Our cell-culture laboratories need a 10 L benchtop bioreactor vessel: a stirred, water-jacketed glass vessel with its lid and carrying stand. It is filled, closed, sterilised whole, then joined to control towers and motor heads that we already own.

1. Volume: 300 a year. The maker is a laboratory-equipment firm with a general metal shop, and with outside suppliers for castings, forgings, plastics, rubber, glass, ceramics and finishing.
2. It must stir, gas and measure cultures of 2 to 10 L, with at least 2 L of gas space above 10 L. The jacket water must reach the 8 L level or higher.
3. Standing ready for use, it must fit an autoclave space of 400 x 350 mm, 750 mm high.
4. Empty mass at most 26 kg. Two people carry it full.
5. It must bear steam at 121 °C with vessel and jacket vented, detergent, and 70% ethanol.
6. Vessel and jacket work at up to 0.5 bar. A blocked exhaust must be relieved at 0.5 bar.
7. The motor heads give 0.5 N m and up to 800 rpm. They slide over a 42 mm cylinder with a 40 mm land on top, ending 72.5 mm above the lid. Their retaining screw enters a 36 mm groove, 60 to 67 mm up. They drive ten teeth, 25 mm over the tips with 4.4 mm gaps, 87.5 to 105.5 mm up.
8. Nothing inside may resonate within the speed range.
9. Gas: up to 10 L/min from a hose of 3.2 mm bore, leaving by a hose of 12 mm bore.
10. Sensors: two 12 mm electrodes with PG13.5 threads, and a 6 mm Pt100 that can be changed without opening the sterile space.
11. Liquids: three additions by 3.2 mm bore hose, sampling at an adjustable depth, and harvest through a 25 mm tri-clamp. At most 0.15 L may stay behind after emptying.
12. One spare port for our stocked 19 mm, M26 x 1 fittings.
13. Jacket hoses have GL18 connections.
14. The lid opens without tools and lifts out, with all it carries, at 120 N or less.

# The design

**What the numbers ask for**

- Full, with the jacket drained, the unit weighs its own mass plus 10 kg. Two carriers at a 23 kg vessel hold 33 × 9.81 / 2 = 162 N each.
- At 0.5 bar the lid is pushed up over the seal's 211 mm outer diameter: 0.05 × 34 970 mm² = 1.75 kN.
- 800 rpm is 13.3 Hz, and an impeller's three blades then pass at 40 Hz. The shaft, and whatever stops the culture from swirling, must have their first mode above 40 Hz.
- The 2 L limit sets the shape of the bottom: gas ring, impeller and sensor tips must all lie under a shallow pool.

**Proportions and layout**

| Choice | Taken | Weighed against it | Why that loses |
|---|---|---|---|
| Glass bore | 190 mm, 470 mm deep, 12.9 L | 150 mm | 12 L needs 680 mm of depth, and the drive's 105 mm goes on top: over 750 mm |
| | | 240 mm | 2 L stands about 64 mm deep; ring and impeller need 76 mm |
| Support | glass hangs by its flange | glass stands on its base | the lid's clamping force would run down through the glass walls |
| Lid clamp | six hand screws into the stand | a band round lid and flange | it would hold the lid to the glass, but not the glass to the stand |
| Drive | shaft with a face seal | magnetic coupling | the motor heads end in a toothed sleeve, so it would be an extra stage |
| Baffles | a cage hung from the lid | ribs formed in the glass | ribs disturb an even wall and can't be taken out for washing |

In the 190 mm bore, 2 L stands 86 mm deep. 10 L stands about 369 mm deep, before the inserts raise it.

**Hanging glass without touching steel**

A 4.76 mm steel fork takes the glass from the front. Its slot is 206 mm wide and the glass neck 200 mm. An L-section silicone cushion is stretched over the neck; it lies under the flange and lines the slot with 0.3 mm of play a side. A yoke of the same sheet, joggled under the fork's tips and held by two M5 screws, closes the front. It carries the sixth lid screw.

Three uprights of 3.04 mm sheet join the fork to a foot ring. Hand windows in the side plates leave a strip 21 mm high under the fork, edged with silicone grips. At 162 N over a 108 mm window, the strip alone sees F·L/8 / Z = 2190 / 228 = 10 MPa.

**Sealing the lid by hand**

The screws have 18 mm knobs. Their 4.5 mm waists pass M6 threads in the lid's 4 mm rim, so they stay in the lid when undone. At 1 N m each gives about 1000 / (0.2 × 6) = 830 N, or 5 kN in all, against 1.75 kN of pressure.

There is no metal stop. The O-ring's 4 mm cord has a section of 12.6 mm² and its groove 11 mm², so the steel can't land on the glass. At a gap of 0.9 mm the squeeze is (4 − 3.1) / 4 = 22%. The price is that squeeze depends on the user's hand.

The lid is 16 mm thick in the middle because a large port needs 9 mm for its thread and ledge and 7 mm of sealed bore below. The rim is thin to save mass.

**A long shaft held only at the top**

A foot bearing would sit in the culture, so two 6001 bearings in the housing carry a 16 mm shaft overhung by 424 mm to the lower impeller. With 47 mm between bearings:

- stiffness: 1 / (L³/3EI + L²a/3EIₙ) = 17 N/mm
- moving mass: about 0.33 kg
- first mode: about 36 Hz in air, somewhat lower in liquid.

A carbon face runs on a silicon carbide seat. A rubber bellows turns it, and a spring seated on a pinned collar loads it. Leakage leaves by a weep hole below the bearings. A wave washer preloads the upper outer ring.

Two 78 mm impellers with three blades pitched at 30° are held by set screws. The lower one can go down 17 mm for small cultures.

**Baffles, gas and tubes**

Four 18 mm strips, welded to two 184 mm hoops, hang 3 mm clear of the glass from the sparger pipe, a rod and the feed tube. A bevel in the glass's mouth leads them in.

The sparger ring has ten 1 mm holes underneath, one at its shut end so that it drains. The tightest gas passage is the 2.5 mm barb bore: 10 L/min / 4.9 mm² = 34 m/s, a dynamic pressure of about 0.7 kPa. The exhaust bore is 10 mm, sixteen times that area.

Small fittings share one shank: a collar under the lid, an O-ring in a 10 mm hole and an M10 x 1 nut on top. PTFE cones clamp the sliding tubes. The Pt100 sits in a closed well, so changing it opens nothing.

**Pieces and how they are made at 300 a year**

| Pieces | Material | Process | What it asks of the shape |
|---|---|---|---|
| Vessel | borosilicate 3.3 | lathe-worked from tube, annealed, flange ground | even 5 mm walls, round corners |
| Foot ring, uprights, fork, yoke | 304 | laser, bending, TIG (yoke screwed on) | stock sheet, holes clear of bends |
| Lid, housing | 316 | turning, milling or drilling, electropolish | room round ports, lead-ins for O-rings |
| Shaft | 316 | turning, grinding | steps at one end, relief between bearings |
| Fittings, plugs, dip tubes, seal collar | 316 | turning | thread reliefs, chamfers |
| Lid screws | 303 | turning | long waist |
| Handles, bearing cover, spacer | 304 | turning | plain diameters |
| Coupling | 304 | turning, teeth milled, blackened | round tooth roots |
| Cage, impellers | 316 | laser-cut strips and blades, turned hubs, TIG | room for the torch |
| Sparger, dip foot | 316 | tube bending | bend radius at least twice the tube |
| Feed, well and harvest tubes, cage rod | 316 | sawn from stock tube and bar | plain square ends |
| Seal spring | 316 | coiled from 2 mm wire | closed ends |
| Cones | PTFE | turning | solid head that fills its cap |
| Cushion | silicone | compression moulding | open L section |
| Grips | silicone | sawn from extruded section | one section |

Bought: bearings, circlip, wave washer, V-ring, the seal's seat, face and bellows, O-rings, relief valve, oxygen probe, Pt100, twist tie, cross pin, snap rings, nuts, washers, set screws and the stand's and handles' screws. Loose in the box, and not in the model yet: a relief valve on a tee, for the jacket's inlet hose.

**Order of assembly**

1. Weld the stand. Drill and tap the fork afterwards, because welding moves its tips. Push on the grips.
2. Stretch the cushion onto the glass, slide the glass in and screw on the yoke.
3. Build the spindle into the housing, fit the seal from below and screw the housing into the lid.
4. Fit the impellers and the small fittings, then the cage and the bent dip tube from below, then the fittings that enter from above.
5. Lower the lid and tighten opposite screws in turn. Add the probes, leak-test and run.

**Check against the brief**

Need 8 is missed, and the model doesn't have the cure: its shaft, cage and hanging tubes are still unstiffened.

| Need | Verdict |
|---|---|
| 1. 300 a year | met: no process needs a larger run |
| 2. 2 to 10 L | met; at 2 L the lower impeller must be set down to be fully covered: its blades then reach 76 mm up and the sensor tips lie at 51 and 57 mm, under 86 mm of culture |
| 2. Gas space 2 L | met: 2.9 L in the bare glass, about 2.5 L after the inserts |
| 2. Jacket to 8 L | met: water stands to about 9 L |
| 3. Autoclave space | met: 311 x 277 x 640 mm; the coiled sensor cable reaches about 700 mm |
| 4. 26 kg | met: lid group 9.5 + glass 7.4 + stand 5.4 + lid screws and rubber 0.3 ≈ 23 kg; a grip each side |
| 5. Steam and cleaning | not shown yet: EPDM serves to about 150 °C, silicone and PTFE to 200 °C or more, but cycles of steam, detergent and ethanol are to be tested |
| 6. 0.5 bar | jacket's straight wall 0.05 × 120 / 5 = 1.2 MPa, its floor and shoulder more, which isn't shown yet: their bending stress is to be worked out against the 7 MPa usual for borosilicate, and their curves or walls changed if it is higher; the lid's relief valve and the one in the jacket's inlet hose (not modelled) are both set at 0.5 bar; pressure and leak tests to be done, the jacket's also with its return shut |
| 7. Motor heads | met: housing and teeth have the given sizes; 0.5 N m asks 500 / 8 = 63 N of grip from an impeller's M4 set screw, which at 1 N m presses with 1000 / (0.2 × 4) = 1250 N and grips with about 2 × 0.15 × 1250 = 375 N |
| 8. Resonance | missed: shaft 36 Hz in air and cage an estimated 21 Hz in water, both above the 13.3 Hz of rotation; but three blades pass at up to 40 Hz, so they meet the cage at 420 rpm and the shaft at about 720 rpm. Before release, shaft, cage and hanging tubes must be stiffened or braced until all lie clear above 40 Hz in liquid, within the (120 − 95) / 9.81 = 2.5 kg that the lid may still gain, and tested over the whole speed range. To be worked out: a thicker shaft with the larger seal, bearings and centre port that it asks for, stiffer hangers for the cage, and guides that steady the hanging tubes but let the dip tubes slide |
| 9. Gas | hose sizes met; 10 L/min to be tested |
| 10. Sensors | met: two PG13.5 ports and a dry well |
| 11. Liquids | connections met: four addition lines, a sliding dip tube, a tri-clamp; the bent dip tube's mouth opens 11.5 to 14.1 mm above the glass's lowest point, so it starts to take in air at π × 14.1² × (160 − 14.1 / 3) = 97 000 mm³, or 0.10 L, and is bare at 0.07 L; emptying to be tested |
| 12. Spare port | met: one plugged M26 x 1 port |
| 13. GL18 | met: two necks, 17.8 mm over the thread, 3 mm pitch |
| 14. Lid | met: knurled screws; 9.5 kg and 0.2 kg of screws are about 95 N |

**Trade-offs I accept**

- The lid wants 0.6 to 1.2 N m on each screw, and only the user's hand sets it. This stays open: what hands give on the 18 mm knobs must be measured before release, and the knob's diameter changed if it falls outside that range.
- Some air stays under the jacket's shoulder, so the top of a 10 L culture has no water beside it. The water return must stay open. If it is shut, the supply's full pressure would reach the glass, so a relief valve set at 0.5 bar, and wide enough to pass the supply's whole flow, goes into the jacket's inlet hose, on a tee as wide as the hose. It blows off to the drain, and no tap may sit between it and the glass.
- The straight harvest tube stops at about 1.4 L, or 1.2 L pushed fully down. The bent dip tube takes most of the rest.
- The impellers come off only after the cage.

design.py (build123d, millimetres) builds the pieces and their assembly, and ends with product, the parts list, where each made piece names the folder of its shop programs. Its other words: bodies: what moves as one, the first standing still; joins: how the copies of a body hold; joints: a tree, each at 0 in the pose drawn; after: joints that move first; holds_by: the pair that keeps a setting, or hand, or load; followers: pushed along until they touch; springs: their two ends; cables: drawn only; order: each copy with the way it comes from, and how far; show: about six seconds of the product at work; comes_out: pulls right out; bends: pressed aside as the other moves; in_place: wound, tied or threaded where it sits; yearly: how many are made in a year; spec: the ratings, loads, sizes and flows of such a product. Part 1 of 2:

FILE: design.py
"""Jacketed glass bioreactor vessel, 10 L, in its carrying stand."""
from math import asin, cos, degrees, pi, radians, sin, sqrt, tan

from build123d import *


# Stand
SHEET, BEND_R = 3.04, 4
STAND_R, STAND_Y, STAND_X = 151, 133, 144  # outline of foot ring and fork, with flats for the uprights
FOOT_BORE = 206
FORK_T, FORK_TOP, FORK_SLOT = 4.76, 502, 206
FORK_Z = FORK_TOP - FORK_T
SIDE_FRONT, SIDE_BEND, SIDE_FLANGE, SIDE_ANGLE = -72, 71, 24, 60
SIDE_WAIST = [(SIDE_FRONT, 444), (0, 403), (0, 118), (SIDE_FRONT, 41)]
GRIP_D, GRIP_LENGTH, GRIP_X, GRIP_Z, GRIP_SLIT = 14, 105, 3, 476, 2.8
HAND_WINDOW = [(-51, GRIP_Z), (-51, 456), (0, 426), (57, 426), (57, GRIP_Z)]
LOW_WINDOW = [(-37, 41), (57, 41), (57, 85), (-4, 85), (-37, 48)]
TRAY_HOLE, TRAY_X, TRAY_Z = 4, 57, 19
REAR_WIDTH = 90
TABS = [(466, 1), (422, -1), (157, 1), (113, -1)]  # height, and the way that each hose tab points
TAB_WIDTH, TAB_GAP, TAB_OUT = 14, 3.5, 16
TAB_ROOT, TAB_BEND, TAB_TIP, TAB_WINDOW_END = -30, -25, 18, 28
YOKE_FRONT, YOKE_CORNER, YOKE_BACK, YOKE_BEND, YOKE_ANGLE, YOKE_BEND_R = -140, -126, -74, 78, 12, 6
YOKE_EAR = [(-111, 102), (-82, 127), (YOKE_BACK, 127)]
YOKE_SCREWS = [(-85, -111), (-85, 111)]
CUSHION_T, CUSHION_SET = 3, 2.6
SLEEVE_D, SLEEVE_DEPTH, SLEEVE_GRIP = FORK_SLOT - 0.6, 9, 197  # the cushion's sleeve lines the fork and is stretched over the neck

# Glass
BORE, WALL, JACKET_D, DEPTH = 190, 5, 250, 470
FLANGE_D, FLANGE_T, MOUTH_BEVEL = 230, 13, 2.5  # the bevel leads the cage in
FLANGE_Z = FORK_TOP + CUSHION_SET
RIM_Z = FLANGE_Z + FLANGE_T
CROWN_R, KNUCKLE_R = 160, 30  # the dished bottom, inside
JACKET_FLOOR, JACKET_CROWN_R, JACKET_KNUCKLE_R = 10, 300, 55
SHOULDER_Z, SHOULDER_RISE, SHOULDER_R = 396, 12, 20
NOZZLES = [(-35, 52, 100, 152), (25, 378, 112, 160)]  # inlet and outlet: bearing, height, radius of root and of tip
NOZZLE_D, NOZZLE_BORE = 16, 11
GL_D, GL_PITCH, GL_LENGTH = 17.8, 3, 17  # GL18 neck
LITRES, MARK_LENGTHS, MARK_WIDTH, MARK_DEPTH = 9, (48, 35), 1, 0.25  # the ticks are fired on, and drawn sunk

# Lid
LID_D, LID_BOSS, LID_T, LID_RIM = 274, 231, 16, 4
LID_Z = RIM_Z + 0.9  # with 1 N m on each screw
LID_TOP = LID_Z + LID_T
# The cord, of 80 Shore A, is squeezed 17 to 25% by 0.6 to 1.2 N m. It is more than its groove can take in, so the steel can't land on the glass.
LID_CORD, GROOVE_BORE, GROOVE_WIDTH, GROOVE_DEPTH = 4, 201, 5, 2.2  # the ring is stretched 2% over the bore, and stays in
SCREW_R, SCREW_ANGLES, HANDLE_ANGLES = 126, range(0, 360, 60), (150, 330)
PORT_R, PORT_PLACES, NIPPLE_R, NIPPLE_ANGLES = 80, 14, 55, (90, 180, 270)
SPARGER, PROBE, FEED, HANGER, HARVEST, WELL = 1, 2, 5, 8, 10, 13  # places on the port circle
DIPS, BLIND, PLUG = (7, 9), 11, 12
PH, EXHAUST, RELIEF = 0, 4, 6
FINE = 1  # pitch of the metric port threads
SMALL_D = 10  # ports for 6 mm fittings
LARGE_D, LARGE_THREAD = 19, 26  # 19 mm ports, M26 x 1
CENTRE_D, CENTRE_THREAD, CENTRE_LEAD_IN = 34, 38, 0.9  # the housing's O-ring passes clear of the thread
SOCKET_DEPTH, TAP_DEPTH, THREAD_DEPTH = 9, 7.5, 6
LEAD_IN = 0.5  # at 30 degrees, for O-rings and electrodes
PG_D, PG_PITCH, PG_CORE, PG_HOLE, PG_DEPTH, PG_TAP = 20.4, 1.41, 19, 12.4, 11, 8.8  # PG13.5 port for a 12 mm electrode
ELECTRODE_D, PG_NECK, PG_MALE = 12, 18.5, 6.5
PG_HEAD_D, PG_HEAD_Z, PG_HEAD_TOP = 22, 3, 10
KNOB_D, KNOB_Z, KNOB_TOP, KNOB_NECK = 18, 6, 21, 9
SCREW_D, SCREW_WAIST, SCREW_THREAD_Z, SCREW_TURNS = 6, 4.5, -24, 6.5
SCREW_TIP = FORK_TOP - SCREW_TURNS - LID_TOP
BAR_D, BAR_LENGTH, BAR_Z = 15, 78, 42
POST_D, POST_LENGTH, POST_TAP = 9.5, 37.5, 10

# Fittings of the small ports, from the lid's underside
COLLAR_D, COLLAR_T, PLAY = 13, 3, 0.05
SMALL_RING, SMALL_CORD, SMALL_RING_Z, SMALL_GROOVE = 8.5, 1, 3.15, 1.5  # the shank's O-ring, and the width of its groove
PIPE_SOCKET, FEED_SOCKET, SOCKET_PLAY = 2, 1, 0.1  # the collars centre and square the tubes that are welded in
NUT_AF, NUT_T = 14, 5
STUD_TOP = LID_T + NUT_T + 1
BARB_STEM, BARB_CREST, BARB_BORE, BARB_TOP, BARB_LOW = 3.7, 4.2, 2.5, 35, -12  # for hose of 3.2 bore
GLAND_TOP, WELL_TOP, GLAND_BORE = 32, 38, 6.2
CAP_AF, CAP_HEIGHT, CAP_ROOF, CAP_GRIP = 13, 15, 2, 9  # the adapter enters the cap by CAP_GRIP
CONE_WALL, CONE_SEAT, CONE_PINCH = 0.8, 3, 0.06
CAP_Z = GLAND_TOP - CAP_GRIP
DIP_D, DIP_LENGTH, DIP_BARB, DIP_RAISED = 6, 467, 11, 10
FOOT_TOP, FOOT_BEND, FOOT_ANGLE, FOOT_RUN = 12, 18, 60, 29  # it takes the second dip tube to the floor, outside the impellers' circle
STOP_WIRE = 0.8
PIPE_D, PIPE_WALL = 8, 0.8
WELL_LENGTH = 415
FEED_D, FEED_WALL, FEED_LENGTH = 10, 1, 148  # it ends in the culture
SPARGER_DEPTH, SPARGER_BEND = 453, 32
RING_R, RING_TAIL, RING_HOLE, RING_HOLE_STEP = 28, 16, 1, 30
RING_STRAIGHT = 16  # the bender clamps between the two arcs of the ring
END_T, END_SPIGOT = 2, 2

# Fittings of the large ports, from the lid's top
HEAD_D, HEAD_Z, HEAD_TOP = 28, 4, 14
EXHAUST_BORE, EXHAUST_STEM, EXHAUST_CREST, EXHAUST_TOP = 10, 12.6, 14, 34  # for the filter's hose of 12 bore
HARVEST_D, HARVEST_WALL, HARVEST_LENGTH, HARVEST_BORE = 12, 1, 450, 12.2
HARVEST_THREAD, HARVEST_TOP, HARVEST_COLLAR = 18, 21.5, 16
BIG_CAP_D, BIG_CAP_HEIGHT, BIG_CAP_ROOF, BIG_CAP_GRIP = 22, 9.5, 1.5, 5
FERRULE_Z, FERRULE_HEIGHT = 29, 10
TC_D, TC_EDGE, TC_BACK, TC_GROOVE, TC_GROOVE_R, TC_GROOVE_DEPTH = 25, 3.6, 2.4, 20.2, 1.6, 1.2  # tri-clamp 25, back 20 degrees

# Stirrer, from the lid's top
HOUSING_D, HOUSING_TOP, HOUSING_FOOT, HOUSING_BORE = 42, 72.5, -19, 22
MOTOR_LAND, MOTOR_GROOVE, MOTOR_GROOVE_Z = 40, 36, (60, 67)
WEEP_D, WEEP_Z = 2.5, 3  # at the back: what passes the seal runs out under the bearings
HOOK_D, HOOK_Z = 4, 45  # at the back, for the hook spanner that tightens the housing to 25 N m
BEARING_BORE, BEARING_D, BEARING_T, BEARING_Z = 12, 28, 8, (6, 53)  # 6001
BEARING_TOP = BEARING_Z[1] + BEARING_T
BALL_CIRCLE, BALL_D = 20, 4.7
SPACER_D, SPACER_BORE = 16.5, 12.1  # between the inner rings
WAVE_D, WAVE_BORE, WAVE_T, WAVE_FREE, WAVE_FITTED = 27.6, 23, 0.4, 2, 1.4  # the upper outer ring floats under a wave washer
COVER_D, COVER_T, COVER_THREAD, COVER_BORE, COVER_PINS = 36, 1.5, 32, 11, 13
COVER_RECESS, PIN_D, V_RING_ROOM, V_RING_T = 4, 3, 19, 4.5
COVER_NOSE = BEARING_TOP + WAVE_FITTED - HOUSING_TOP
SHAFT_D, SHAFT_END, SHAFT_TOP, SHAFT_FLAT, FLAT_LENGTH = 16, -440, 103, 0.5, 8
CLIP_GROOVE, CLIP_SLOT = 11.5, 1.1  # DIN 471 12 x 1
COUPLING_D, COUPLING_BORE, COUPLING_Z, COUPLING_COLLAR, COUPLING_HEIGHT = 30, 10, 76.5, 11, 29
TEETH, TEETH_D, TEETH_ROOT, TEETH_GAP, COUPLING_SCREW_ANGLE = 10, 25, 19, 4.4, -40
SHAFT_NECK, NECK_Z = 11.7, (BEARING_Z[0] + BEARING_T + 1, BEARING_Z[1] - 1)  # relieved between the bearings
SHAFT_STEPS = [(SHAFT_D - PLAY, SHAFT_END, BEARING_Z[0]), (BEARING_BORE + 0.01, BEARING_Z[0], BEARING_TOP + 3),
               (COUPLING_BORE - 0.02, BEARING_TOP + 3, SHAFT_TOP)]
SEAT_D, SEAT_Z, SEAT_T = 25, -20, 7
SEAL_D, FACE_T, FACE_SPIGOT, SPIGOT_LENGTH = 26, 5, 19.6, 2.5
BELLOWS_D, BELLOWS_GRIP = 21.6, 0.5  # it is stretched so much over shaft and spigot, and drives the face
SPRING_WIRE, SPRING_COILS, SPRING_FITTED, SPRING_FREE = 2, 3, 14, 21
SEAL_COLLAR_T, SEAL_PIN_D, SEAL_PIN_LENGTH, PIN_GROOVE, PIN_SUNK = 4, 3, 22, 3.175, 1  # the collar sits on a cross pin
SEAL_PIN_HOLE = SEAL_PIN_D - 0.01  # a press fit for the m6 pin
SEAL_COLLAR_Z = SEAT_Z - FACE_T - SPRING_FITTED - SEAL_COLLAR_T
SEAL_PIN_Z = SEAL_COLLAR_Z + PIN_SUNK - SEAL_PIN_D / 2
HUB_D, HUB_HEIGHT, IMPELLER_Z = 26, 18, (-292, -414)
IMPELLER_D, BLADES, BLADE_PITCH, THIN = 78, 3, 30, 1.9
BLADE_ROOT = (7, 13.4)  # the ends of the arc that lies on the hub once it is pitched

# Baffle cage: welded in a jig to the sparger's pipe, a rod and the feed tube. On these three it sways at 21 Hz in water, 1.6 x the top speed.
HOOP_D, HOOP_WIDTH, BAFFLES, BAFFLE_WIDTH, BAFFLE_LENGTH = 184, 14, 4, 18, 290
CAGE_Z, HANGER_LENGTH = LID_Z - 425, 177
LUG_LENGTH = HOOP_D / 2 - THIN - PORT_R - FEED_D / 2  # from the feed tube to the upper hoop
CAGE_ANGLE = SPARGER * 360 / PORT_PLACES - degrees(asin((PIPE_D + THIN) / 2 / PORT_R))


def polar(r, angle):
    return r * cos(radians(angle)), r * sin(radians(angle))


def port(place):
    return polar(PORT_R, place * 360 / PORT_PLACES)


NIPPLES = [polar(NIPPLE_R, a) for a in NIPPLE_ANGLES]
SMALL_PORTS = [port(p) for p in (SPARGER, HANGER, FEED, WELL, *DIPS, BLIND)] + NIPPLES
LARGE_PORTS = [port(p) for p in (PLUG, EXHAUST, RELIEF, HARVEST)]
PG_PORTS = [port(PROBE), port(PH)]
LID_SCREWS = [polar(SCREW_R, a) for a in SCREW_ANGLES]
FORK_TAPS, YOKE_TAP = [p for p in LID_SCREWS if p[0] > YOKE_BACK], (-SCREW_R, 0)
HANDLES = [polar(SCREW_R, a) for a in HANDLE_ANGLES]


def turned(*points, mode=Mode.ADD):
    """Revolves an outline of (diameter, z) points about the z axis."""
    corners = [(d / 2, 0, z) for d, z in dict.fromkeys(points)]
    revolve(Face(Wire.make_polygon(corners)), Axis.Z, mode=mode)


def step(d, z0, z1, low=0, high=0):
    """A diameter from z0 to z1, with chamfers at its low and high end."""
    turned((0, z0), (d - 2 * low, z0), (d, z0 + low), (d, z1 - high), (d - 2 * high, z1), (0, z1))


def bore(d, z0, z1, low=0, high=0):
    """A bore from z0 to z1, with chamfers at its mouths."""
    turned((0, z0), (d + 2 * low, z0), (d, z0 + low), (d, z1 - high), (d + 2 * high, z1), (0, z1), mode=Mode.SUBTRACT)


def hexagon(af, z0, z1):
    """A length of hexagon bar with its corners turned off at both ends."""
    with BuildPart() as bar:
        extrude(Face(Wire.make_polygon([(*polar(af / sqrt(3), a), z0) for a in range(0, 360, 60)])), z1 - z0)
        turned((0, z0), (af - 0.4, z0), (af + 2.6, z0 + 0.9), (af + 2.6, z1 - 0.9), (af - 0.4, z1), (0, z1), mode=Mode.INTERSECT)
    return bar.part


def groove(root, z0, z1):
    turned((root, z0), (2 * root, z0), (2 * root, z1), (root, z1), mode=Mode.SUBTRACT)


def barb(root, tip, stem=BARB_STEM, crest=BARB_CREST):
    way = 1 if tip > root else -1
    turned((0, root), (stem + 0.9, root), (stem, tip - 7.6 * way), (stem, tip - 4.6 * way), (crest, tip - 4 * way), (stem - 0.2, tip), (0, tip))


def tapped(d, pitch, face, length, depth):
    """A flat-bottomed thread that goes down from a face: its full length, then the core hole."""
    bore(d, face - length, face)
    bore(d - pitch, face - depth, face)


def radial_hole(d, z, reach, angle=0, start=0):
    with Locations(Rot(0, 0, angle) * Pos((start + reach) / 2, 0, z) * Rot(0, 90, 0)):
        Cylinder(d / 2, reach - start, mode=Mode.SUBTRACT)


def make_ring(d, inside, length):
    with BuildPart() as ring:
        step(d, 0, length)
        bore(inside, 0, length)
    return ring.part


# ---- Stand


def stand_outline():
    with BuildSketch() as outline:
        Circle(STAND_R)
        with Locations((STAND_X, 0)):
            Rectangle(2 * STAND_R, 2 * STAND_Y, align=(Align.MAX, Align.CENTER), mode=Mode.INTERSECT)
    return outline.sketch


def make_foot_ring():
    with BuildPart() as foot:
        extrude(stand_outline(), SHEET)
        bore(FOOT_BORE, 0, SHEET)
    return foot.part


def fork_outline():
    with BuildSketch() as outline:
        add(stand_outline())
        with Locations((-STAND_R / 2, 0)):
            SlotCenterToCenter(STAND_R, FORK_SLOT, mode=Mode.SUBTRACT)
        fillet(outline.vertices().group_by(Axis.X)[0], 5)
    return outline.sketch


def make_fork():
    with BuildPart() as fork:
        extrude(fork_outline(), FORK_T)
        with Locations(*FORK_TAPS):
            Hole(SCREW_D / 2)
        with Locations(*YOKE_SCREWS):
            Hole(5 / 2)
    return fork.part


def side_outline(back):
    """A side plate as seen from outside, to the edge at x = back."""
    with BuildSketch() as outline:
        Polygon((SIDE_FRONT, SHEET), (back, SHEET), (back, FORK_Z), (SIDE_FRONT, FORK_Z), *SIDE_WAIST, align=None)
        Polygon(*HAND_WINDOW, align=None, mode=Mode.SUBTRACT)
        Polygon(*LOW_WINDOW, align=None, mode=Mode.SUBTRACT)
        fillet([v for v in outline.vertices() if SHEET + 1 < v.Y < FORK_Z - 1], 1.5)
        with Locations((-TRAY_X, TRAY_Z), (TRAY_X, TRAY_Z)):
            Circle(TRAY_HOLE / 2, mode=Mode.SUBTRACT)
    return outline.sketch


def make_near_plate():
    y = SHEET / 2 - STAND_Y
    dx, dy = polar(SIDE_FLANGE, SIDE_ANGLE)
    with BuildPart() as plate:
        with BuildSketch():
            with BuildLine():
                FilletPolyline((SIDE_FRONT, y), (SIDE_BEND, y), (SIDE_BEND + dx, y + dy), radius=BEND_R + SHEET / 2)
            trace(line_width=SHEET)
        extrude(amount=FORK_Z)
        with BuildSketch(Plane.XZ):
            add(side_outline(STAND_X))
        extrude(amount=STAND_R, mode=Mode.INTERSECT)
    return plate.part


def make_far_plate():
    return mirror(make_near_plate(), Plane.XZ)


def rear_outline():
    """The rear plate with a window for each hose tab."""
    with BuildSketch() as outline:
        with Locations((0, SHEET)):
            Rectangle(REAR_WIDTH, FORK_Z - SHEET, align=(Align.CENTER, Align.MIN))
        with Locations(*[(way * (TAB_ROOT + TAB_WINDOW_END) / 2, z) for z, way in TABS]):
            RectangleRounded(TAB_WINDOW_END - TAB_ROOT, TAB_WIDTH + 2 * TAB_GAP, 1.5, mode=Mode.SUBTRACT)
    return outline.sketch


def make_rear_plate():
    x = STAND_X - SHEET / 2
    path = [(x, TAB_ROOT), (x, TAB_BEND), (x + TAB_OUT, TAB_BEND + TAB_OUT), (x + TAB_OUT, TAB_TIP)]
    with BuildPart() as plate:
        with BuildSketch(Plane.YZ.offset(x)):
            add(rear_outline())
        extrude(amount=SHEET / 2, both=True)
        for z, way in TABS:
            with BuildSketch(Plane.XY.offset(z)):
                with BuildLine():
                    FilletPolyline(*[(u, way * v) for u, v in path], radius=BEND_R + SHEET / 2)
                trace(line_width=SHEET)
            extrude(amount=TAB_WIDTH / 2, both=True)
    return plate.part


def yoke_outline(spread=0):
    """The yoke from above; in the flat its ears lie further out by spread."""
    ear = [(YOKE_CORNER, YOKE_BEND), *[(x, y + spread) for x, y in YOKE_EAR]]
    with BuildSketch() as outline:
        with BuildLine():
            sides = Polyline(*ear, *[(x, -y) for x, y in ear[::-1]])
            ThreePointArc(sides @ 1, (YOKE_FRONT, 0), sides @ 0)
        make_face()
        Circle(FORK_SLOT / 2, mode=Mode.SUBTRACT)
    return outline.sketch


def make_yoke():
    """Closes the fork in front of the glass; its ears are joggled under the fork's tips."""
    run = FORK_T / tan(radians(YOKE_ANGLE))
    half = [(YOKE_BEND, -FORK_T / 2), (YOKE_BEND + run, -1.5 * FORK_T), (STAND_R, -1.5 * FORK_T)]
    with BuildPart() as yoke:
        with BuildSketch(Plane.YZ):
            with BuildLine():
                FilletPolyline(*[(-y, z) for y, z in half[::-1]], *half, radius=YOKE_BEND_R + FORK_T / 2)
            trace(line_width=FORK_T)
        extrude(amount=STAND_R, both=True)
        extrude(yoke_outline(), 3 * FORK_T, both=True, mode=Mode.INTERSECT)
        with Locations(YOKE_TAP):
            Hole(SCREW_D / 2)
        with Locations(*YOKE_SCREWS):
            Hole(5.5 / 2)
    return yoke.part


def grip_section():
    with BuildSketch() as section:
        Circle(GRIP_D / 2)
        Rectangle(GRIP_SLIT, GRIP_D, align=(Align.CENTER, Align.MIN), mode=Mode.SUBTRACT)
    return section.sketch


def make_grip():
    with BuildPart() as grip:
        with BuildSketch(Plane.YZ):
            add(grip_section())
        extrude(amount=GRIP_LENGTH / 2, both=True)
    return grip.part


def make_cushion():
    """Lies on the fork at z = 0; its sleeve grips the neck and centres the glass."""
    neck, sleeve, flange = BORE / 2 + WALL, SLEEVE_D / 2, FLANGE_D / 2
    with BuildPart() as cushion:
        with BuildSketch(Plane.XZ):
            with BuildLine():
                seat = RadiusArc((neck, CUSHION_T - WALL), (neck + WALL, CUSHION_T), WALL)
                Polyline(seat @ 1, (flange, CUSHION_T), (flange, 0), (sleeve, 0), (sleeve, -SLEEVE_DEPTH), (SLEEVE_GRIP / 2, -SLEEVE_DEPTH), seat @ 0)
            make_face()
        revolve(axis=Axis.Z)
    return cushion.part


# ---- Glass


def dished(d, floor, crown, knuckle, out=0):
    """Draws a dished bottom, or the face that lies further out by so much, and gives its upper end."""
    turn = degrees(asin((d / 2 - knuckle) / (crown - knuckle)))
    arc = CenterArc((0, floor + crown), crown + out, -90, turn)
    return TangentArc(arc @ 1, (d / 2 + out, floor + crown - (crown - knuckle) * cos(radians(turn))), tangent=arc % 1) @ 1


def glass_sections(rim=RIM_Z):
    """Half sections of the outside, of the culture room and of the jacket's room."""
    neck, jacket, flange, under = BORE / 2 + WALL, JACKET_D / 2, FLANGE_D / 2, SHOULDER_Z - 3
    inner, outer = (BORE, RIM_Z - DEPTH, CROWN_R, KNUCKLE_R), (JACKET_D, JACKET_FLOOR, JACKET_CROWN_R, JACKET_KNUCKLE_R)
    with BuildSketch() as outside:
        with BuildLine():
            FilletPolyline(dished(*outer), (jacket, SHOULDER_Z), (neck, SHOULDER_Z + SHOULDER_RISE), (neck, FLANGE_Z),
                           (flange, FLANGE_Z), (flange, rim), (0, rim), radius=[SHOULDER_R, 8, WALL, 1.5, 1.5])
            Line((0, rim), (0, JACKET_FLOOR))
        make_face()
    with BuildSketch() as room:
        with BuildLine():
            Polyline(dished(*inner), (BORE / 2, rim - MOUTH_BEVEL), (BORE / 2 + MOUTH_BEVEL + 1, rim + 1), (0, rim + 1), (0, RIM_Z - DEPTH))
        make_face()
    with BuildSketch() as water:
        with BuildLine():
            FilletPolyline(dished(*outer, -WALL), (jacket - WALL, under), (neck, under + 0.8 * SHOULDER_RISE), dished(*inner, WALL),
                           radius=[SHOULDER_R - WALL, WALL])
            Line((0, JACKET_FLOOR + WALL), (0, RIM_Z - DEPTH - WALL))
        make_face()
    return outside.face(), room.face(), water.face()


def nozzle_outline(length):
    return [(NOZZLE_D, 0), (NOZZLE_D, length - GL_LENGTH - 1), (GL_D, length - GL_LENGTH), (GL_D, length - 1), (NOZZLE_D, length)]


def make_nozzle(length):
    with BuildPart() as nozzle:
        turned((0, 0), *nozzle_outline(length), (0, length))
    return nozzle.part


def litre_marks():
    """Height and half length of each tick of the scale, from the room's own volume."""
    full = Solid.revolve(Plane.XZ * glass_sections()[1], 360, Axis.Z).volume
    return [(round(RIM_Z + 1 - (full - litres * 1e6) / (pi * BORE**2 / 4), 1), MARK_LENGTHS[litres % 2] / 2) for litres in range(1, LITRES + 1)]


def make_vessel():
    outside, room, water = [Solid.revolve(Plane.XZ * face, 360, Axis.Z) for face in glass_sections()]
    with BuildPart() as vessel:
        add(outside)
        for angle, z, root, tip in NOZZLES:
            with Locations(Plane((*polar(root, angle), z), z_dir=(*polar(1, angle), 0))):
                add(make_nozzle(tip - root))
                Cylinder(NOZZLE_BORE / 2, tip - root, align=(Align.CENTER, Align.CENTER, Align.MIN), mode=Mode.SUBTRACT)
        add([room, water], mode=Mode.SUBTRACT)
        for z, half in litre_marks():
            arc = degrees(asin(2 * half / JACKET_D))
            with BuildSketch(Plane.XZ.rotated((0, 0, 180 - arc))):
                with Locations((JACKET_D / 2, z)):
                    Rectangle(2 * MARK_DEPTH, MARK_WIDTH)
            revolve(axis=Axis.Z, revolution_arc=2 * arc, mode=Mode.SUBTRACT)
    return vessel.part


# ---- Lid


def make_lid_blank():
    """The lid as turned, with its top at z = 0."""
    with BuildPart() as lid:
        step(LID_BOSS, -LID_T, 0, low=0.5)
        step(LID_D, -LID_RIM, 0, 0.4, 0.4)
        bore(CENTRE_D, -LID_T, 0)
        tapped(CENTRE_THREAD, FINE, 0, TAP_DEPTH, SOCKET_DEPTH)
        with Locations((0, 0, -SOCKET_DEPTH)):
            CounterSinkHole(CENTRE_D / 2, CENTRE_D / 2 + CENTRE_LEAD_IN, counter_sink_angle=60)
    return lid.part


def make_lid():
    with BuildPart() as lid:
        add(make_lid_blank())
        with BuildSketch(Plane.XY.offset(-LID_T)):
            Circle(GROOVE_BORE / 2 + GROOVE_WIDTH)
            Circle(GROOVE_BORE / 2, mode=Mode.SUBTRACT)
        extrude(amount=GROOVE_DEPTH, mode=Mode.SUBTRACT)
        with Locations(*LID_SCREWS):
            Hole(SCREW_D / 2)  # tapped, so that the screws stay in the lid
        with Locations(*HANDLES):
            Hole(5.5 / 2)
        with Locations(Plane.YX.offset(LID_T)), Locations(*[(y, x) for x, y in SMALL_PORTS]):
            CounterSinkHole(SMALL_D / 2, SMALL_D / 2 + 0.4, counter_sink_angle=60)
        with Locations(*LARGE_PORTS):
            CounterBoreHole(LARGE_D / 2, (LARGE_THREAD - FINE) / 2, SOCKET_DEPTH)
            Hole(LARGE_THREAD / 2, TAP_DEPTH)
        with Locations(*[(x, y, -SOCKET_DEPTH) for x, y in LARGE_PORTS]):
            CounterSinkHole(LARGE_D / 2, LARGE_D / 2 + LEAD_IN, counter_sink_angle=60)
        with Locations(*PG_PORTS):
            CounterBoreHole(PG_HOLE / 2, PG_CORE / 2, PG_DEPTH)
            Hole(PG_D / 2, PG_TAP)
        with Locations(*[(x, y, -PG_DEPTH) for x, y in PG_PORTS]):
            CounterSinkHole(PG_HOLE / 2, PG_HOLE / 2 + LEAD_IN, counter_sink_angle=60)
    return lid.part


def make_lid_screw():
    with BuildPart() as screw:
        step(KNOB_D, KNOB_Z, KNOB_TOP, 0.8, 0.8)  # its knurl is drawn smooth
        step(KNOB_NECK, 0, KNOB_Z)
        step(SCREW_WAIST, SCREW_THREAD_Z, 0)
        step(SCREW_D, SCREW_TIP, SCREW_THREAD_Z, 0.7, (SCREW_D - SCREW_WAIST) / 2)
    return screw.part


def make_handle_post():
    with BuildPart() as post:
        step(POST_D, 0, POST_LENGTH, 0.3, 0.3)
        bore(5, 0, POST_TAP)
        turned((0, 0), (4.2, 0), (4.2, POST_TAP + 2), (0, POST_TAP + 3.26), mode=Mode.SUBTRACT)
    return post.part


def make_handle_bar():
    """Along z, with the post's seat toward +x."""
    with BuildPart() as bar:
        step(BAR_D, -BAR_LENGTH / 2, BAR_LENGTH / 2, 1.2, 1.2)
        with BuildSketch(Plane.YZ.offset(BAR_Z - POST_LENGTH)):
            Circle((POST_D + 0.1) / 2)
        extrude(amount=BAR_D, mode=Mode.SUBTRACT)
    return bar.part


# ---- Fittings of the small ports


def small_adapter(top):
    """Collar, sealed shank and M10 x 1 thread; it enters the lid from below."""
    step(COLLAR_D, -COLLAR_T, 0, low=0.4)
    step(SMALL_D - PLAY, 0, LID_T - 1)
    step(SMALL_D, LID_T - 1, top, high=0.6)
    groove(SMALL_RING, SMALL_RING_Z - SMALL_GROOVE / 2, SMALL_RING_Z + SMALL_GROOVE / 2)
    groove(8.6, LID_T - 3, LID_T - 1)


def tube_socket(d=PIPE_D, depth=PIPE_SOCKET):
    bore(d + SOCKET_PLAY, -COLLAR_T, depth - COLLAR_T)


def cone_seat(d, top):
    turned((0, top - CONE_SEAT), (d, top - CONE_SEAT), (d - 0.2 + 2 * CONE_WALL, top), (0, top), mode=Mode.SUBTRACT)


def make_blind_plug():
    with BuildPart() as plug:
        small_adapter(STUD_TOP)
    return plug.part


def make_hanger_stud():
    with BuildPart() as stud:
        small_adapter(STUD_TOP)
        tube_socket()
    return stud.part


def make_barb_adapter():
    """Takes the sparger's pipe or the feed tube."""
    with BuildPart() as adapter:
        small_adapter(STUD_TOP)
        barb(STUD_TOP, BARB_TOP)
        bore(BARB_BORE, -COLLAR_T, BARB_TOP)
        tube_socket()
        tube_socket(FEED_D, FEED_SOCKET)
    return adapter.part


def make_hose_nipple():
    with BuildPart() as nipple:
        small_adapter(STUD_TOP)
        barb(STUD_TOP, BARB_TOP)
        barb(-COLLAR_T, BARB_LOW)
        bore(BARB_BORE, BARB_LOW, BARB_TOP)
    return nipple.part


def make_gland(top=GLAND_TOP):
    with BuildPart() as gland:
        small_adapter(top)
        bore(GLAND_BORE, -COLLAR_T, top)
        cone_seat(GLAND_BORE, top)
    return gland.part


def make_well_gland():
    with BuildPart() as gland:
        add(make_gland(WELL_TOP))
        bore(2 * COLLAR_D, -COLLAR_T, 0)
        add(hexagon(CAP_AF, -COLLAR_T, 0))
        bore(GLAND_BORE, -COLLAR_T, 0)
        tube_socket()
    return gland.part


def make_cone(d=DIP_D, height=CAP_HEIGHT - CAP_ROOF - CAP_GRIP, thread=SMALL_D):
    """Clamps and seals a tube of diameter d; the gland's top is at z = 0. Its head fills the cap, so that it can't flow aside."""
    mouth, head = d + 2 * CONE_WALL, thread - FINE - 0.1
    with BuildPart() as cone:
        turned((0, -CONE_SEAT / 2), (mouth - CONE_WALL + 0.1, -CONE_SEAT / 2), (mouth, 0), (head, 1.5), (head, height), (0, height))
        bore(d - CONE_PINCH, -CONE_SEAT, height)
    return cone.part


def cap_room(height, roof, thread, hole):
    bore(hole, 0, height)
    bore(thread - FINE, 0, height - roof)
    bore(thread, 0, height - roof - 1.5 * FINE)


def make_cap():
    with BuildPart() as cap:
        add(hexagon(CAP_AF, 0, CAP_HEIGHT))
        cap_room(CAP_HEIGHT, CAP_ROOF, SMALL_D, GLAND_BORE)
    return cap.part


def make_dip_tube():
    """Its stop ring lands on z = 0."""
    top = DIP_BARB + 2
    with BuildPart() as tube:
        step(DIP_D, top - DIP_LENGTH, top - DIP_BARB, low=0.4)
        barb(top - DIP_BARB, top, 4.4, 5)  # for hose of 4 bore
        groove(DIP_D - STOP_WIRE, 0, STOP_WIRE)
        bore(DIP_D / 2, top - DIP_LENGTH, top)
    return tube.part


def make_dip_foot():
    """Hangs from the origin and bends toward -x."""
    corner = FOOT_BEND * tan(radians(FOOT_ANGLE / 2))
    down, inward = polar(FOOT_RUN + corner, FOOT_ANGLE)
    with BuildPart() as foot:
        with BuildLine() as path:
            FilletPolyline((0, 0, 0), (0, 0, -FOOT_TOP - corner), (-inward, 0, -FOOT_TOP - corner - down), radius=FOOT_BEND)
        with BuildSketch():
            Circle(DIP_D / 2)
            Circle(DIP_D / 4, mode=Mode.SUBTRACT)
        sweep(path=path.wire())
    return foot.part


def make_well_tube():
    return make_ring(PIPE_D, PIPE_D - 2 * PIPE_WALL, WELL_LENGTH)


def make_feed_tube():
    return make_ring(FEED_D, FEED_D - 2 * FEED_WALL, FEED_LENGTH)


def make_tube_end():
    with BuildPart() as end:
        step(PIPE_D, -END_T, 0, low=0.8)
        step(PIPE_D - 2 * PIPE_WALL - 0.1, 0, END_SPIGOT, high=0.3)
    return end.part


# The sparger's origin is the middle of its ring; the pipe comes down at (RING_R, -SPARGER_RUN).
SPARGER_RUN = sqrt(PORT_R**2 - RING_R**2)
SPARGER_RISE = SPARGER_DEPTH - COLLAR_T + PIPE_SOCKET - PIPE_D / 2
RING_HOLES = [(x, y + RING_STRAIGHT / 2 * y / abs(y)) for x, y in (polar(RING_R, a) for a in range(RING_HOLE_STEP // 2, 270, RING_HOLE_STEP))]
RING_HOLES += [(RING_TAIL - END_SPIGOT - 2, -RING_R - RING_STRAIGHT / 2)]  # all point down and the last is at the shut end, so that the ring drains


def make_sparger():
    with BuildPart() as sparger:
        with BuildLine() as path:
            FilletPolyline((RING_R, -SPARGER_RUN, SPARGER_RISE), (RING_R, -SPARGER_RUN, 0), (RING_R, RING_STRAIGHT / 2, 0), radius=SPARGER_BEND)
            first = CenterArc((0, RING_STRAIGHT / 2), RING_R, 0, 180)
            second = CenterArc((0, -RING_STRAIGHT / 2), RING_R, 180, 90)
            Line(first @ 1, second @ 0)
            Line(second @ 1, second @ 1 + (RING_TAIL, 0))
        with BuildSketch(Plane((RING_R, -SPARGER_RUN, SPARGER_RISE))):
            Circle(PIPE_D / 2)
            Circle(PIPE_D / 2 - PIPE_WALL, mode=Mode.SUBTRACT)
        sweep(path=path.wire())
        with Locations(*[(x, y, -PIPE_D / 2) for x, y in RING_HOLES]):
            Hole(RING_HOLE / 2, PIPE_D / 2)
    return sparger.part


# ---- Fittings of the large ports


def make_large_plug():
    """Sealed nose, M26 x 1 thread and knurled head; it seats on the port's ledge."""
    with BuildPart() as plug:
        step(LARGE_D - PLAY, -LID_T, -SOCKET_DEPTH, low=0.5)
        step(LARGE_THREAD - 1.4, -SOCKET_DEPTH, HEAD_Z)
        step(LARGE_THREAD, -THREAD_DEPTH, HEAD_Z - 2, low=0.7)
        step(HEAD_D, HEAD_Z, HEAD_TOP, high=0.8)  # its knurl is drawn smooth
        groove(16.2, -14, -11.5)  # O-ring 15.6 x 1.78
    return plug.part


def make_exhaust_nozzle():
    with BuildPart() as nozzle:
        add(make_large_plug())
        barb(HEAD_TOP, EXHAUST_TOP, EXHAUST_STEM, EXHAUST_CREST)
        bore(EXHAUST_BORE, -LID_T, EXHAUST_TOP)
    return nozzle.part


def electrode_stub(tip):
    """Sheath, sealing shoulder and PG13.5 thread."""
    step(ELECTRODE_D, tip, 2 - PG_DEPTH, low=0.8)
    step(PG_NECK, 2 - PG_DEPTH, -PG_MALE)
    step(PG_D, -PG_MALE, 0, low=(PG_D - PG_NECK) / 2)


def make_probe_plug():
    with BuildPart() as plug:
        electrode_stub(-LID_T)
        step(PG_NECK, 0, PG_HEAD_Z)
        step(PG_HEAD_D, PG_HEAD_Z, PG_HEAD_TOP, high=0.8)  # its knurl is drawn smooth
    return plug.part


def make_harvest_gland():
    with BuildPart() as gland:
        add(make_large_plug())
        step(HARVEST_COLLAR, -LID_T - COLLAR_T, -LID_T, low=0.4)
        step(HARVEST_THREAD, HEAD_TOP, HARVEST_TOP, high=0.6)
        turned((HARVEST_THREAD - 1.4, HEAD_TOP), (HEAD_D, HEAD_TOP), (HEAD_D, HEAD_TOP + 2), (HARVEST_THREAD - 1.4, HEAD_TOP + 2), mode=Mode.SUBTRACT)
        bore(HARVEST_BORE, -LID_T - COLLAR_T, HARVEST_TOP)
        cone_seat(HARVEST_BORE, HARVEST_TOP)
    return gland.part


def make_harvest_cone():
    return make_cone(HARVEST_D, BIG_CAP_HEIGHT - BIG_CAP_ROOF - BIG_CAP_GRIP, HARVEST_THREAD)


def make_harvest_cap():
    with BuildPart() as cap:
        step(BIG_CAP_D, 0, BIG_CAP_HEIGHT, 0.4, 0.4)  # its knurl is drawn smooth
        cap_room(BIG_CAP_HEIGHT, BIG_CAP_ROOF, HARVEST_THREAD, HARVEST_BORE)
    return cap.part


def make_harvest_tube():
    return make_ring(HARVEST_D, HARVEST_D - 2 * HARVEST_WALL, HARVEST_LENGTH)


def make_ferrule():
    edge = FERRULE_HEIGHT - TC_EDGE
    with BuildPart() as ferrule:
        turned((0, 0), (HARVEST_D, 0), (HARVEST_D, edge - TC_BACK), (TC_D, edge), (TC_D, FERRULE_HEIGHT), (0, FERRULE_HEIGHT))
        bore(HARVEST_D - 2 * HARVEST_WALL, 0, FERRULE_HEIGHT)
        with Locations((0, 0, FERRULE_HEIGHT - TC_GROOVE_DEPTH + TC_GROOVE_R)):
            Torus(TC_GROOVE / 2, TC_GROOVE_R, mode=Mode.SUBTRACT)
    return ferrule.part


# ---- Stirrer


def make_housing():
    with BuildPart() as housing:
        step(HOUSING_D, 0, MOTOR_GROOVE_Z[0], high=1)
        step(MOTOR_GROOVE, MOTOR_GROOVE_Z[0], MOTOR_GROOVE_Z[1])
        step(MOTOR_LAND, MOTOR_GROOVE_Z[1], HOUSING_TOP, high=1.5)
        step(CENTRE_D - PLAY, HOUSING_FOOT, 0, low=0.6)
        step(CENTRE_THREAD, -THREAD_DEPTH, -1.5, low=0.7)
        groove(29.9, -14.3, -10.7)  # O-ring 29.82 x 2.62
        bore(HOUSING_BORE, HOUSING_FOOT, HOUSING_TOP)
        bore(SEAT_D, HOUSING_FOOT, SEAT_Z + SEAT_T, low=0.5)
        bore(BEARING_D, BEARING_Z[0], HOUSING_TOP - SOCKET_DEPTH, high=0.5)
        tapped(COVER_THREAD, FINE, HOUSING_TOP, TAP_DEPTH, SOCKET_DEPTH)
        radial_hole(WEEP_D, WEEP_Z, HOUSING_D, 90)
        radial_hole(HOOK_D, HOOK_Z, HOUSING_D, 90, start=HOUSING_D / 2 - HOOK_D)
    return housing.part


def make_spacer():
    return make_ring(SPACER_D, SPACER_BORE, BEARING_Z[1] - BEARING_Z[0] - BEARING_T)


def make_bearing_cover():
    """Its nose bears on the wave washer; the underside of its flange is at z = 0."""
    with BuildPart() as cover:
        step(COVER_D, 0, COVER_T, high=0.5)
        step(COVER_THREAD - 1.4, -THREAD_DEPTH, 0)
        step(COVER_THREAD, -THREAD_DEPTH, -1.5, low=0.7)
        step(BEARING_D - 0.2, COVER_NOSE, -THREAD_DEPTH, low=0.3)
        bore(COVER_BORE, COVER_NOSE, COVER_T)
        bore(HOUSING_BORE, COVER_NOSE, COVER_NOSE + COVER_RECESS)
        bore(V_RING_ROOM, COVER_T - V_RING_T, COVER_T)
        with Locations((-COVER_PINS, 0, COVER_T), (COVER_PINS, 0, COVER_T)):
            Hole(PIN_D / 2, PIN_D)  # for a pin spanner
    return cover.part


def make_shaft():
    with BuildPart() as shaft:
        for d, z0, z1 in SHAFT_STEPS:
            step(d, z0, z1, low=1 if z0 == SHAFT_END else 0, high=0.5)
        groove(CLIP_GROOVE, BEARING_TOP, BEARING_TOP + CLIP_SLOT)
        low, high, seat = *NECK_Z, SHAFT_STEPS[1][0]
        turned((seat, low), (SHAFT_NECK, low + 1), (SHAFT_NECK, high - 1), (seat, high), (SHAFT_D, high), (SHAFT_D, low), mode=Mode.SUBTRACT)
        radial_hole(SEAL_PIN_HOLE, SEAL_PIN_Z, SHAFT_D, start=-SHAFT_D)
        with Locations((COUPLING_BORE / 2 - SHAFT_FLAT, 0, COUPLING_Z + COUPLING_COLLAR / 2)):
            Box(2, COUPLING_BORE, FLAT_LENGTH, align=(Align.MIN, Align.CENTER, Align.CENTER), mode=Mode.SUBTRACT)
    return shaft.part


def make_coupling_blank():
    with BuildPart() as blank:
        step(COUPLING_D, 0, COUPLING_COLLAR, 0.4, 0.4)
        step(TEETH_D, COUPLING_COLLAR, COUPLING_HEIGHT, high=1.5)
        bore(COUPLING_BORE, 0, COUPLING_HEIGHT)
    return blank.part


def make_coupling():
    with BuildPart() as coupling:
        add(make_coupling_blank())
        with BuildSketch(Plane.XY.offset(COUPLING_COLLAR)):
            with PolarLocations(TEETH_ROOT / 2 + TEETH_GAP, TEETH):
                SlotOverall(2 * TEETH_GAP, TEETH_GAP)
        extrude(amount=COUPLING_HEIGHT, mode=Mode.SUBTRACT)
        radial_hole(5, COUPLING_COLLAR / 2, COUPLING_D)
    return coupling.part


def make_seal_collar():
    with BuildPart() as collar:
        step(SEAL_D, 0, SEAL_COLLAR_T, low=0.4)
        bore(SHAFT_D, 0, SEAL_COLLAR_T)
        radial_hole(PIN_GROOVE, PIN_SUNK - PIN_GROOVE / 2, SEAL_D, start=-SEAL_D)
    return collar.part


def make_seal_spring():
    return make_ring(SEAL_D, SEAL_D - 2 * SPRING_WIRE, SPRING_FITTED)  # the room that its coils take


def make_hub():
    with BuildPart() as hub:
        step(HUB_D, -HUB_HEIGHT / 2, HUB_HEIGHT / 2, 0.5, 0.5)
        bore(SHAFT_D, -HUB_HEIGHT / 2, HUB_HEIGHT / 2)
        radial_hole(4, 0, HUB_D)
    return hub.part


def make_blade():
    """Flat; once pitched, it covers a third of the impeller's circle."""
    r = IMPELLER_D / 2
    x, y = polar(r, 180 / BLADES)
    y /= cos(radians(BLADE_PITCH))
    u, v = BLADE_ROOT
    with BuildPart() as blade:
        with BuildSketch():
            with BuildLine():
                rim = ThreePointArc((x, -y), (r, 0), (x, y))
                root = ThreePointArc((u, -v), (HUB_D / 2 + 0.2, 0), (u, v))
                Line(rim @ 0, root @ 0)
                Line(rim @ 1, root @ 1)
            make_face()
            fillet([v for v in vertices() if abs(v.Y) > y - 1], 1.5)
        extrude(amount=THIN / 2, both=True)
    return blade.part


def make_hanger_rod():
    with BuildPart() as rod:
        step(PIPE_D, 0, HANGER_LENGTH)
    return rod.part


def make_hoop():
    return make_ring(HOOP_D, HOOP_D - 2 * THIN, HOOP_WIDTH)


def make_hoop_lug():
    with BuildPart() as lug:
        Box(LUG_LENGTH, HOOP_WIDTH, THIN, align=(Align.MAX, Align.MIN, Align.CENTER))
    return lug.part


def make_baffle():
    with BuildPart() as baffle:
        Box(BAFFLE_WIDTH, BAFFLE_LENGTH, THIN, align=(Align.MAX, Align.MIN, Align.CENTER))
        fillet(baffle.edges().filter_by(Axis.Z).group_by(Axis.X)[0], 2)
    return baffle.part


# ---- Bought


def make_o_ring(inside, cord):
    with BuildPart() as ring:
        Torus((inside + cord) / 2, cord / 2)
    return ring.part


def make_nut():
    with BuildPart() as nut:
        with BuildSketch():
            RegularPolygon(NUT_AF / 2, 6, major_radius=False)
        extrude(amount=NUT_T)
        turned((0, 0), (NUT_AF, 0), (NUT_AF + 2.4, 0.7), (NUT_AF + 2.4, NUT_T - 0.7), (NUT_AF, NUT_T), (0, NUT_T), mode=Mode.INTERSECT)
        bore(SMALL_D, 0, NUT_T)
    return nut.part


def socket(af, top, depth):
    extrude(Face(Wire.make_polygon([(*polar(af / sqrt(3), a), top) for a in range(0, 360, 60)])), -depth, mode=Mode.SUBTRACT)


def make_set_screw(d, length):
    with BuildPart() as screw:
        step(d, -length, 0, low=0.12 * d)
        socket(d / 2, 0, 0.47 * d)
    return screw.part


def make_yoke_screw():
    with BuildPart() as screw:
        step(5, -10, 0, low=0.6)
        turned((0, 0), (9.5, 0), (9.5, 0.4), (8.6, 1.1), (6.5, 2.1), (3.8, 2.75), (0, 2.75))
        socket(3, 2.75, 2)
    return screw.part


def make_handle_screw():
    with BuildPart() as screw:
        step(5, -12, 0, low=0.6)
        step(9.5, 0, 3.7)
        fillet(screw.edges().sort_by(Axis.Z)[-1], 2.2)
        with Locations((0, 0, 3.7)):
            Box(4.6, 1, 4, mode=Mode.SUBTRACT)
            Box(1, 4.6, 4, mode=Mode.SUBTRACT)
    return screw.part


def make_bearing_outer():
    """With the shields and the row of balls."""
    with BuildPart() as ring:
        add(make_ring(BEARING_D, 17.6, BEARING_T))
        with Locations((0, 0, BEARING_T / 2)):
            Torus(BALL_CIRCLE / 2, BALL_D / 2)
    return ring.part


def make_bearing_inner():
    with BuildPart() as ring:
        add(make_ring(17.1, BEARING_BORE, BEARING_T))
        with Locations((0, 0, BEARING_T / 2)):
            Torus(BALL_CIRCLE / 2, BALL_D / 2 + PLAY, mode=Mode.SUBTRACT)
    return ring.part

def make_circlip():
    with BuildPart() as clip:
        with BuildSketch():
            with Locations((0, 0.36)):
                Circle(7.2)
            with Locations((0, -6)):
                Rectangle(10, 4.6)
            with Locations((-3.35, -6.5), (3.35, -6.5)):
                Circle(0.85, mode=Mode.SUBTRACT)
            Circle(CLIP_GROOVE / 2, mode=Mode.SUBTRACT)
            Rectangle(3.3, 10, align=(Align.CENTER, Align.MAX), mode=Mode.SUBTRACT)
        extrude(amount=1)
    return clip.part


def make_wave_washer():
    wave = (WAVE_FREE - WAVE_T) / 2
    rims = [Edge.make_spline([(*polar(d / 2, a), wave + wave * cos(radians(3 * a))) for a in range(0, 360, 10)], periodic=True) for d in (WAVE_BORE, WAVE_D)]
    with BuildPart() as washer:
        extrude(Face.make_surface_from_curves(*rims), WAVE_T, dir=(0, 0, 1))
    return washer.part


def make_seal_pin():
    with BuildPart() as pin:
        step(SEAL_PIN_D, 0, SEAL_PIN_LENGTH, 0.3, 0.3)
    return pin.part


def make_relief_valve():
    """Its poppet lies flush with the lid's underside, and it blows off sideways; the inside is left out."""
    with BuildPart() as valve:
        add(make_large_plug())
        step(20, HEAD_TOP, HEAD_TOP + 8, high=1)
        turned((11, -LID_T), (12, -LID_T), (12, 1 - LID_T), (11, 1 - LID_T), mode=Mode.SUBTRACT)
        for angle in range(0, 360, 90):
            radial_hole(4, HEAD_TOP + 3.5, HEAD_D, angle, start=4)
    return valve.part


def make_stop_ring():
    with BuildPart() as ring:
        Torus(DIP_D / 2, STOP_WIRE / 2, major_angle=340)
    return ring.part


def make_v_ring():
    """Its lip runs on z = 0."""
    with BuildPart() as ring:
        turned((9.7, 1.6), (15, -0.2), (15.4, 0.4), (12, 2), (14, 2.4), (13, V_RING_T), (9.7, V_RING_T))
    return ring.part


def make_seal_seat():
    with BuildPart() as seat:
        step(SEAT_D - 0.1, 0, SEAT_T, high=0.5)
        bore(SHAFT_D + 1, 0, SEAT_T)
        groove(SEAT_D - 2.4, 3, 5)
    return seat.part


def make_seal_face():
    """Runs on the seat at z = 0."""
    with BuildPart() as face:
        step(SEAL_D, -FACE_T, 0, high=1.5)
        step(FACE_SPIGOT, -FACE_T - SPIGOT_LENGTH, -FACE_T, low=0.4)
        bore(SHAFT_D + 0.6, -FACE_T - SPIGOT_LENGTH, 0)
    return face.part


def make_seal_bellows():
    """Stands on the collar at z = 0: a tail that grips the shaft, a fold that gives, and a cuff that grips the face."""
    tail, cuff, top = SHAFT_D - BELLOWS_GRIP, FACE_SPIGOT - BELLOWS_GRIP, SPRING_FITTED
    with BuildPart() as bellows:
        turned((tail, 0), (BELLOWS_D, 0), (BELLOWS_D, 5.5), (19, 7), (19, 8), (BELLOWS_D, 10), (BELLOWS_D, top),
               (cuff, top), (cuff, 10.5), (17, 8.5), (17, 6.5), (tail, 5.5))
    return bellows.part


def make_probe():
    """From the lid's top."""
    with BuildPart() as probe:
        electrode_stub(-PG_DEPTH - 425)
        with BuildSketch():
            RegularPolygon(19 / 2, 6, major_radius=False)
        extrude(amount=10)
        step(17, 10, 23, high=1)
    return probe.part


def make_probe_head():
    with BuildPart() as head:
        step(14, 0, 7, high=0.5)
        step(11.5, 7, 21, high=0.4)
        bore(9, 15, 21)
        with Locations((0, 0, 15)), PolarLocations(11.5 / 2, 8):
            Box(1.2, 1.6, 12, mode=Mode.SUBTRACT)
    return head.part


def make_sensor():
    """Pt100 in a 6 mm sheath, with its tip at z = 0."""
    with BuildPart() as sensor:
        step(DIP_D, 0, 480, low=1)
        turned((0, 480), (DIP_D, 480), (4.5, 488), (4.5, 508), (0, 508))
    return sensor.part


def make_plug_body():
    with BuildPart() as body:
        step(11, 0, 1)
        step(9.8, 1, 15)
        turned((0, 15), (15, 15), (15, 32), (11, 37), (10, 50), (6, 52), (0, 52))
        bore(8.5, 0, 8)
    return body.part


def make_plug_ring():
    with BuildPart() as ring:
        step(12, 1, 9)
        step(15, 9, 15, 0.5, 0.5)
        bore(9.8, 1, 15)
    return ring.part


# ---- Places


def on_lid(xy=(0, 0), z=0):
    return Pos(*xy, LID_TOP + z)


def under_lid(xy, z=0):
    return Pos(*xy, LID_Z + z)


def set_screw_place(r, z):
    return Pos(r, 0, z) * Rot(0, 90, 0)


STIRRER = on_lid() * Rot(0, 0, COUPLING_SCREW_ANGLE)
SPARGER_PLACE = Pos(0, 0, LID_Z - SPARGER_DEPTH + PIPE_D / 2) * Rot(0, 0, SPARGER * 360 / PORT_PLACES + 90 - degrees(asin(RING_R / PORT_R)))
DIP_PLACES = [under_lid(port(p), CAP_Z + CAP_HEIGHT + up) for p, up in zip(DIPS, (DIP_RAISED, 0))]
GLANDS = [(port(DIPS[0]), GLAND_TOP), (port(DIPS[1]), GLAND_TOP), (port(WELL), WELL_TOP)]
WELL_Z = PIPE_SOCKET - COLLAR_T - WELL_LENGTH
SENSOR_Z = WELL_Z + END_SPIGOT
FOOT_Z = DIP_BARB + 2 - DIP_LENGTH
PLUG_PLACE = Location(Plane((26, -92, 555), z_dir=(19, 40, 31)))

if __name__ == "__main__":
    grip, lid_screw, post, bar, nut = make_grip(), make_lid_screw(), make_handle_post(), make_handle_bar(), make_nut()
    blade, hub, hoop, baffle, set_screw = make_blade(), make_hub(), make_hoop(), make_baffle(), make_set_screw(4, 5)
    assembly = Compound(children=[
        make_foot_ring(),  # Foot ring-1
        make_near_plate(),  # Near plate-1
        make_far_plate(),  # Far plate-1
        make_rear_plate(),  # Rear plate-1
        Pos(0, 0, FORK_Z) * make_fork(),  # Fork-1
        Pos(0, 0, FORK_TOP) * make_yoke(),  # Yoke-1
        *[Pos(*p, FORK_Z - FORK_T) * Rot(180, 0, 0) * make_yoke_screw() for p in YOKE_SCREWS],  # Yoke screw
        *[Pos(GRIP_X, way * (STAND_Y - SHEET / 2), GRIP_Z) * grip for way in (-1, 1)],  # Grip
        Pos(0, 0, FORK_TOP) * make_cushion(),  # Cushion-1
        make_vessel(),  # Vessel-1
        *[Pos(0, 0, CAGE_Z + z) * hoop for z in (0, BAFFLE_LENGTH - HOOP_WIDTH)],  # Hoop
        *[Rot(0, 0, CAGE_ANGLE + k * 360 / BAFFLES) * Pos(HOOP_D / 2 - THIN, 0, CAGE_Z) * Rot(90, 0, 0) * baffle for k in range(BAFFLES)],  # Baffle
        Rot(0, 0, FEED * 360 / PORT_PLACES) * Pos(HOOP_D / 2 - THIN, 0, CAGE_Z + BAFFLE_LENGTH - HOOP_WIDTH) * Rot(90, 0, 0) * make_hoop_lug(),  # Hoop lug-1
        under_lid(port(HANGER)) * make_hanger_stud(),  # Hanger stud-1
        under_lid(port(HANGER), PIPE_SOCKET - COLLAR_T - HANGER_LENGTH) * make_hanger_rod(),  # Hanger rod-1
        on_lid() * make_lid(),  # Lid-1
        under_lid((0, 0), (GROOVE_DEPTH + RIM_Z - LID_Z) / 2) * make_o_ring(GROOVE_BORE, LID_CORD),  # Lid O-ring-1
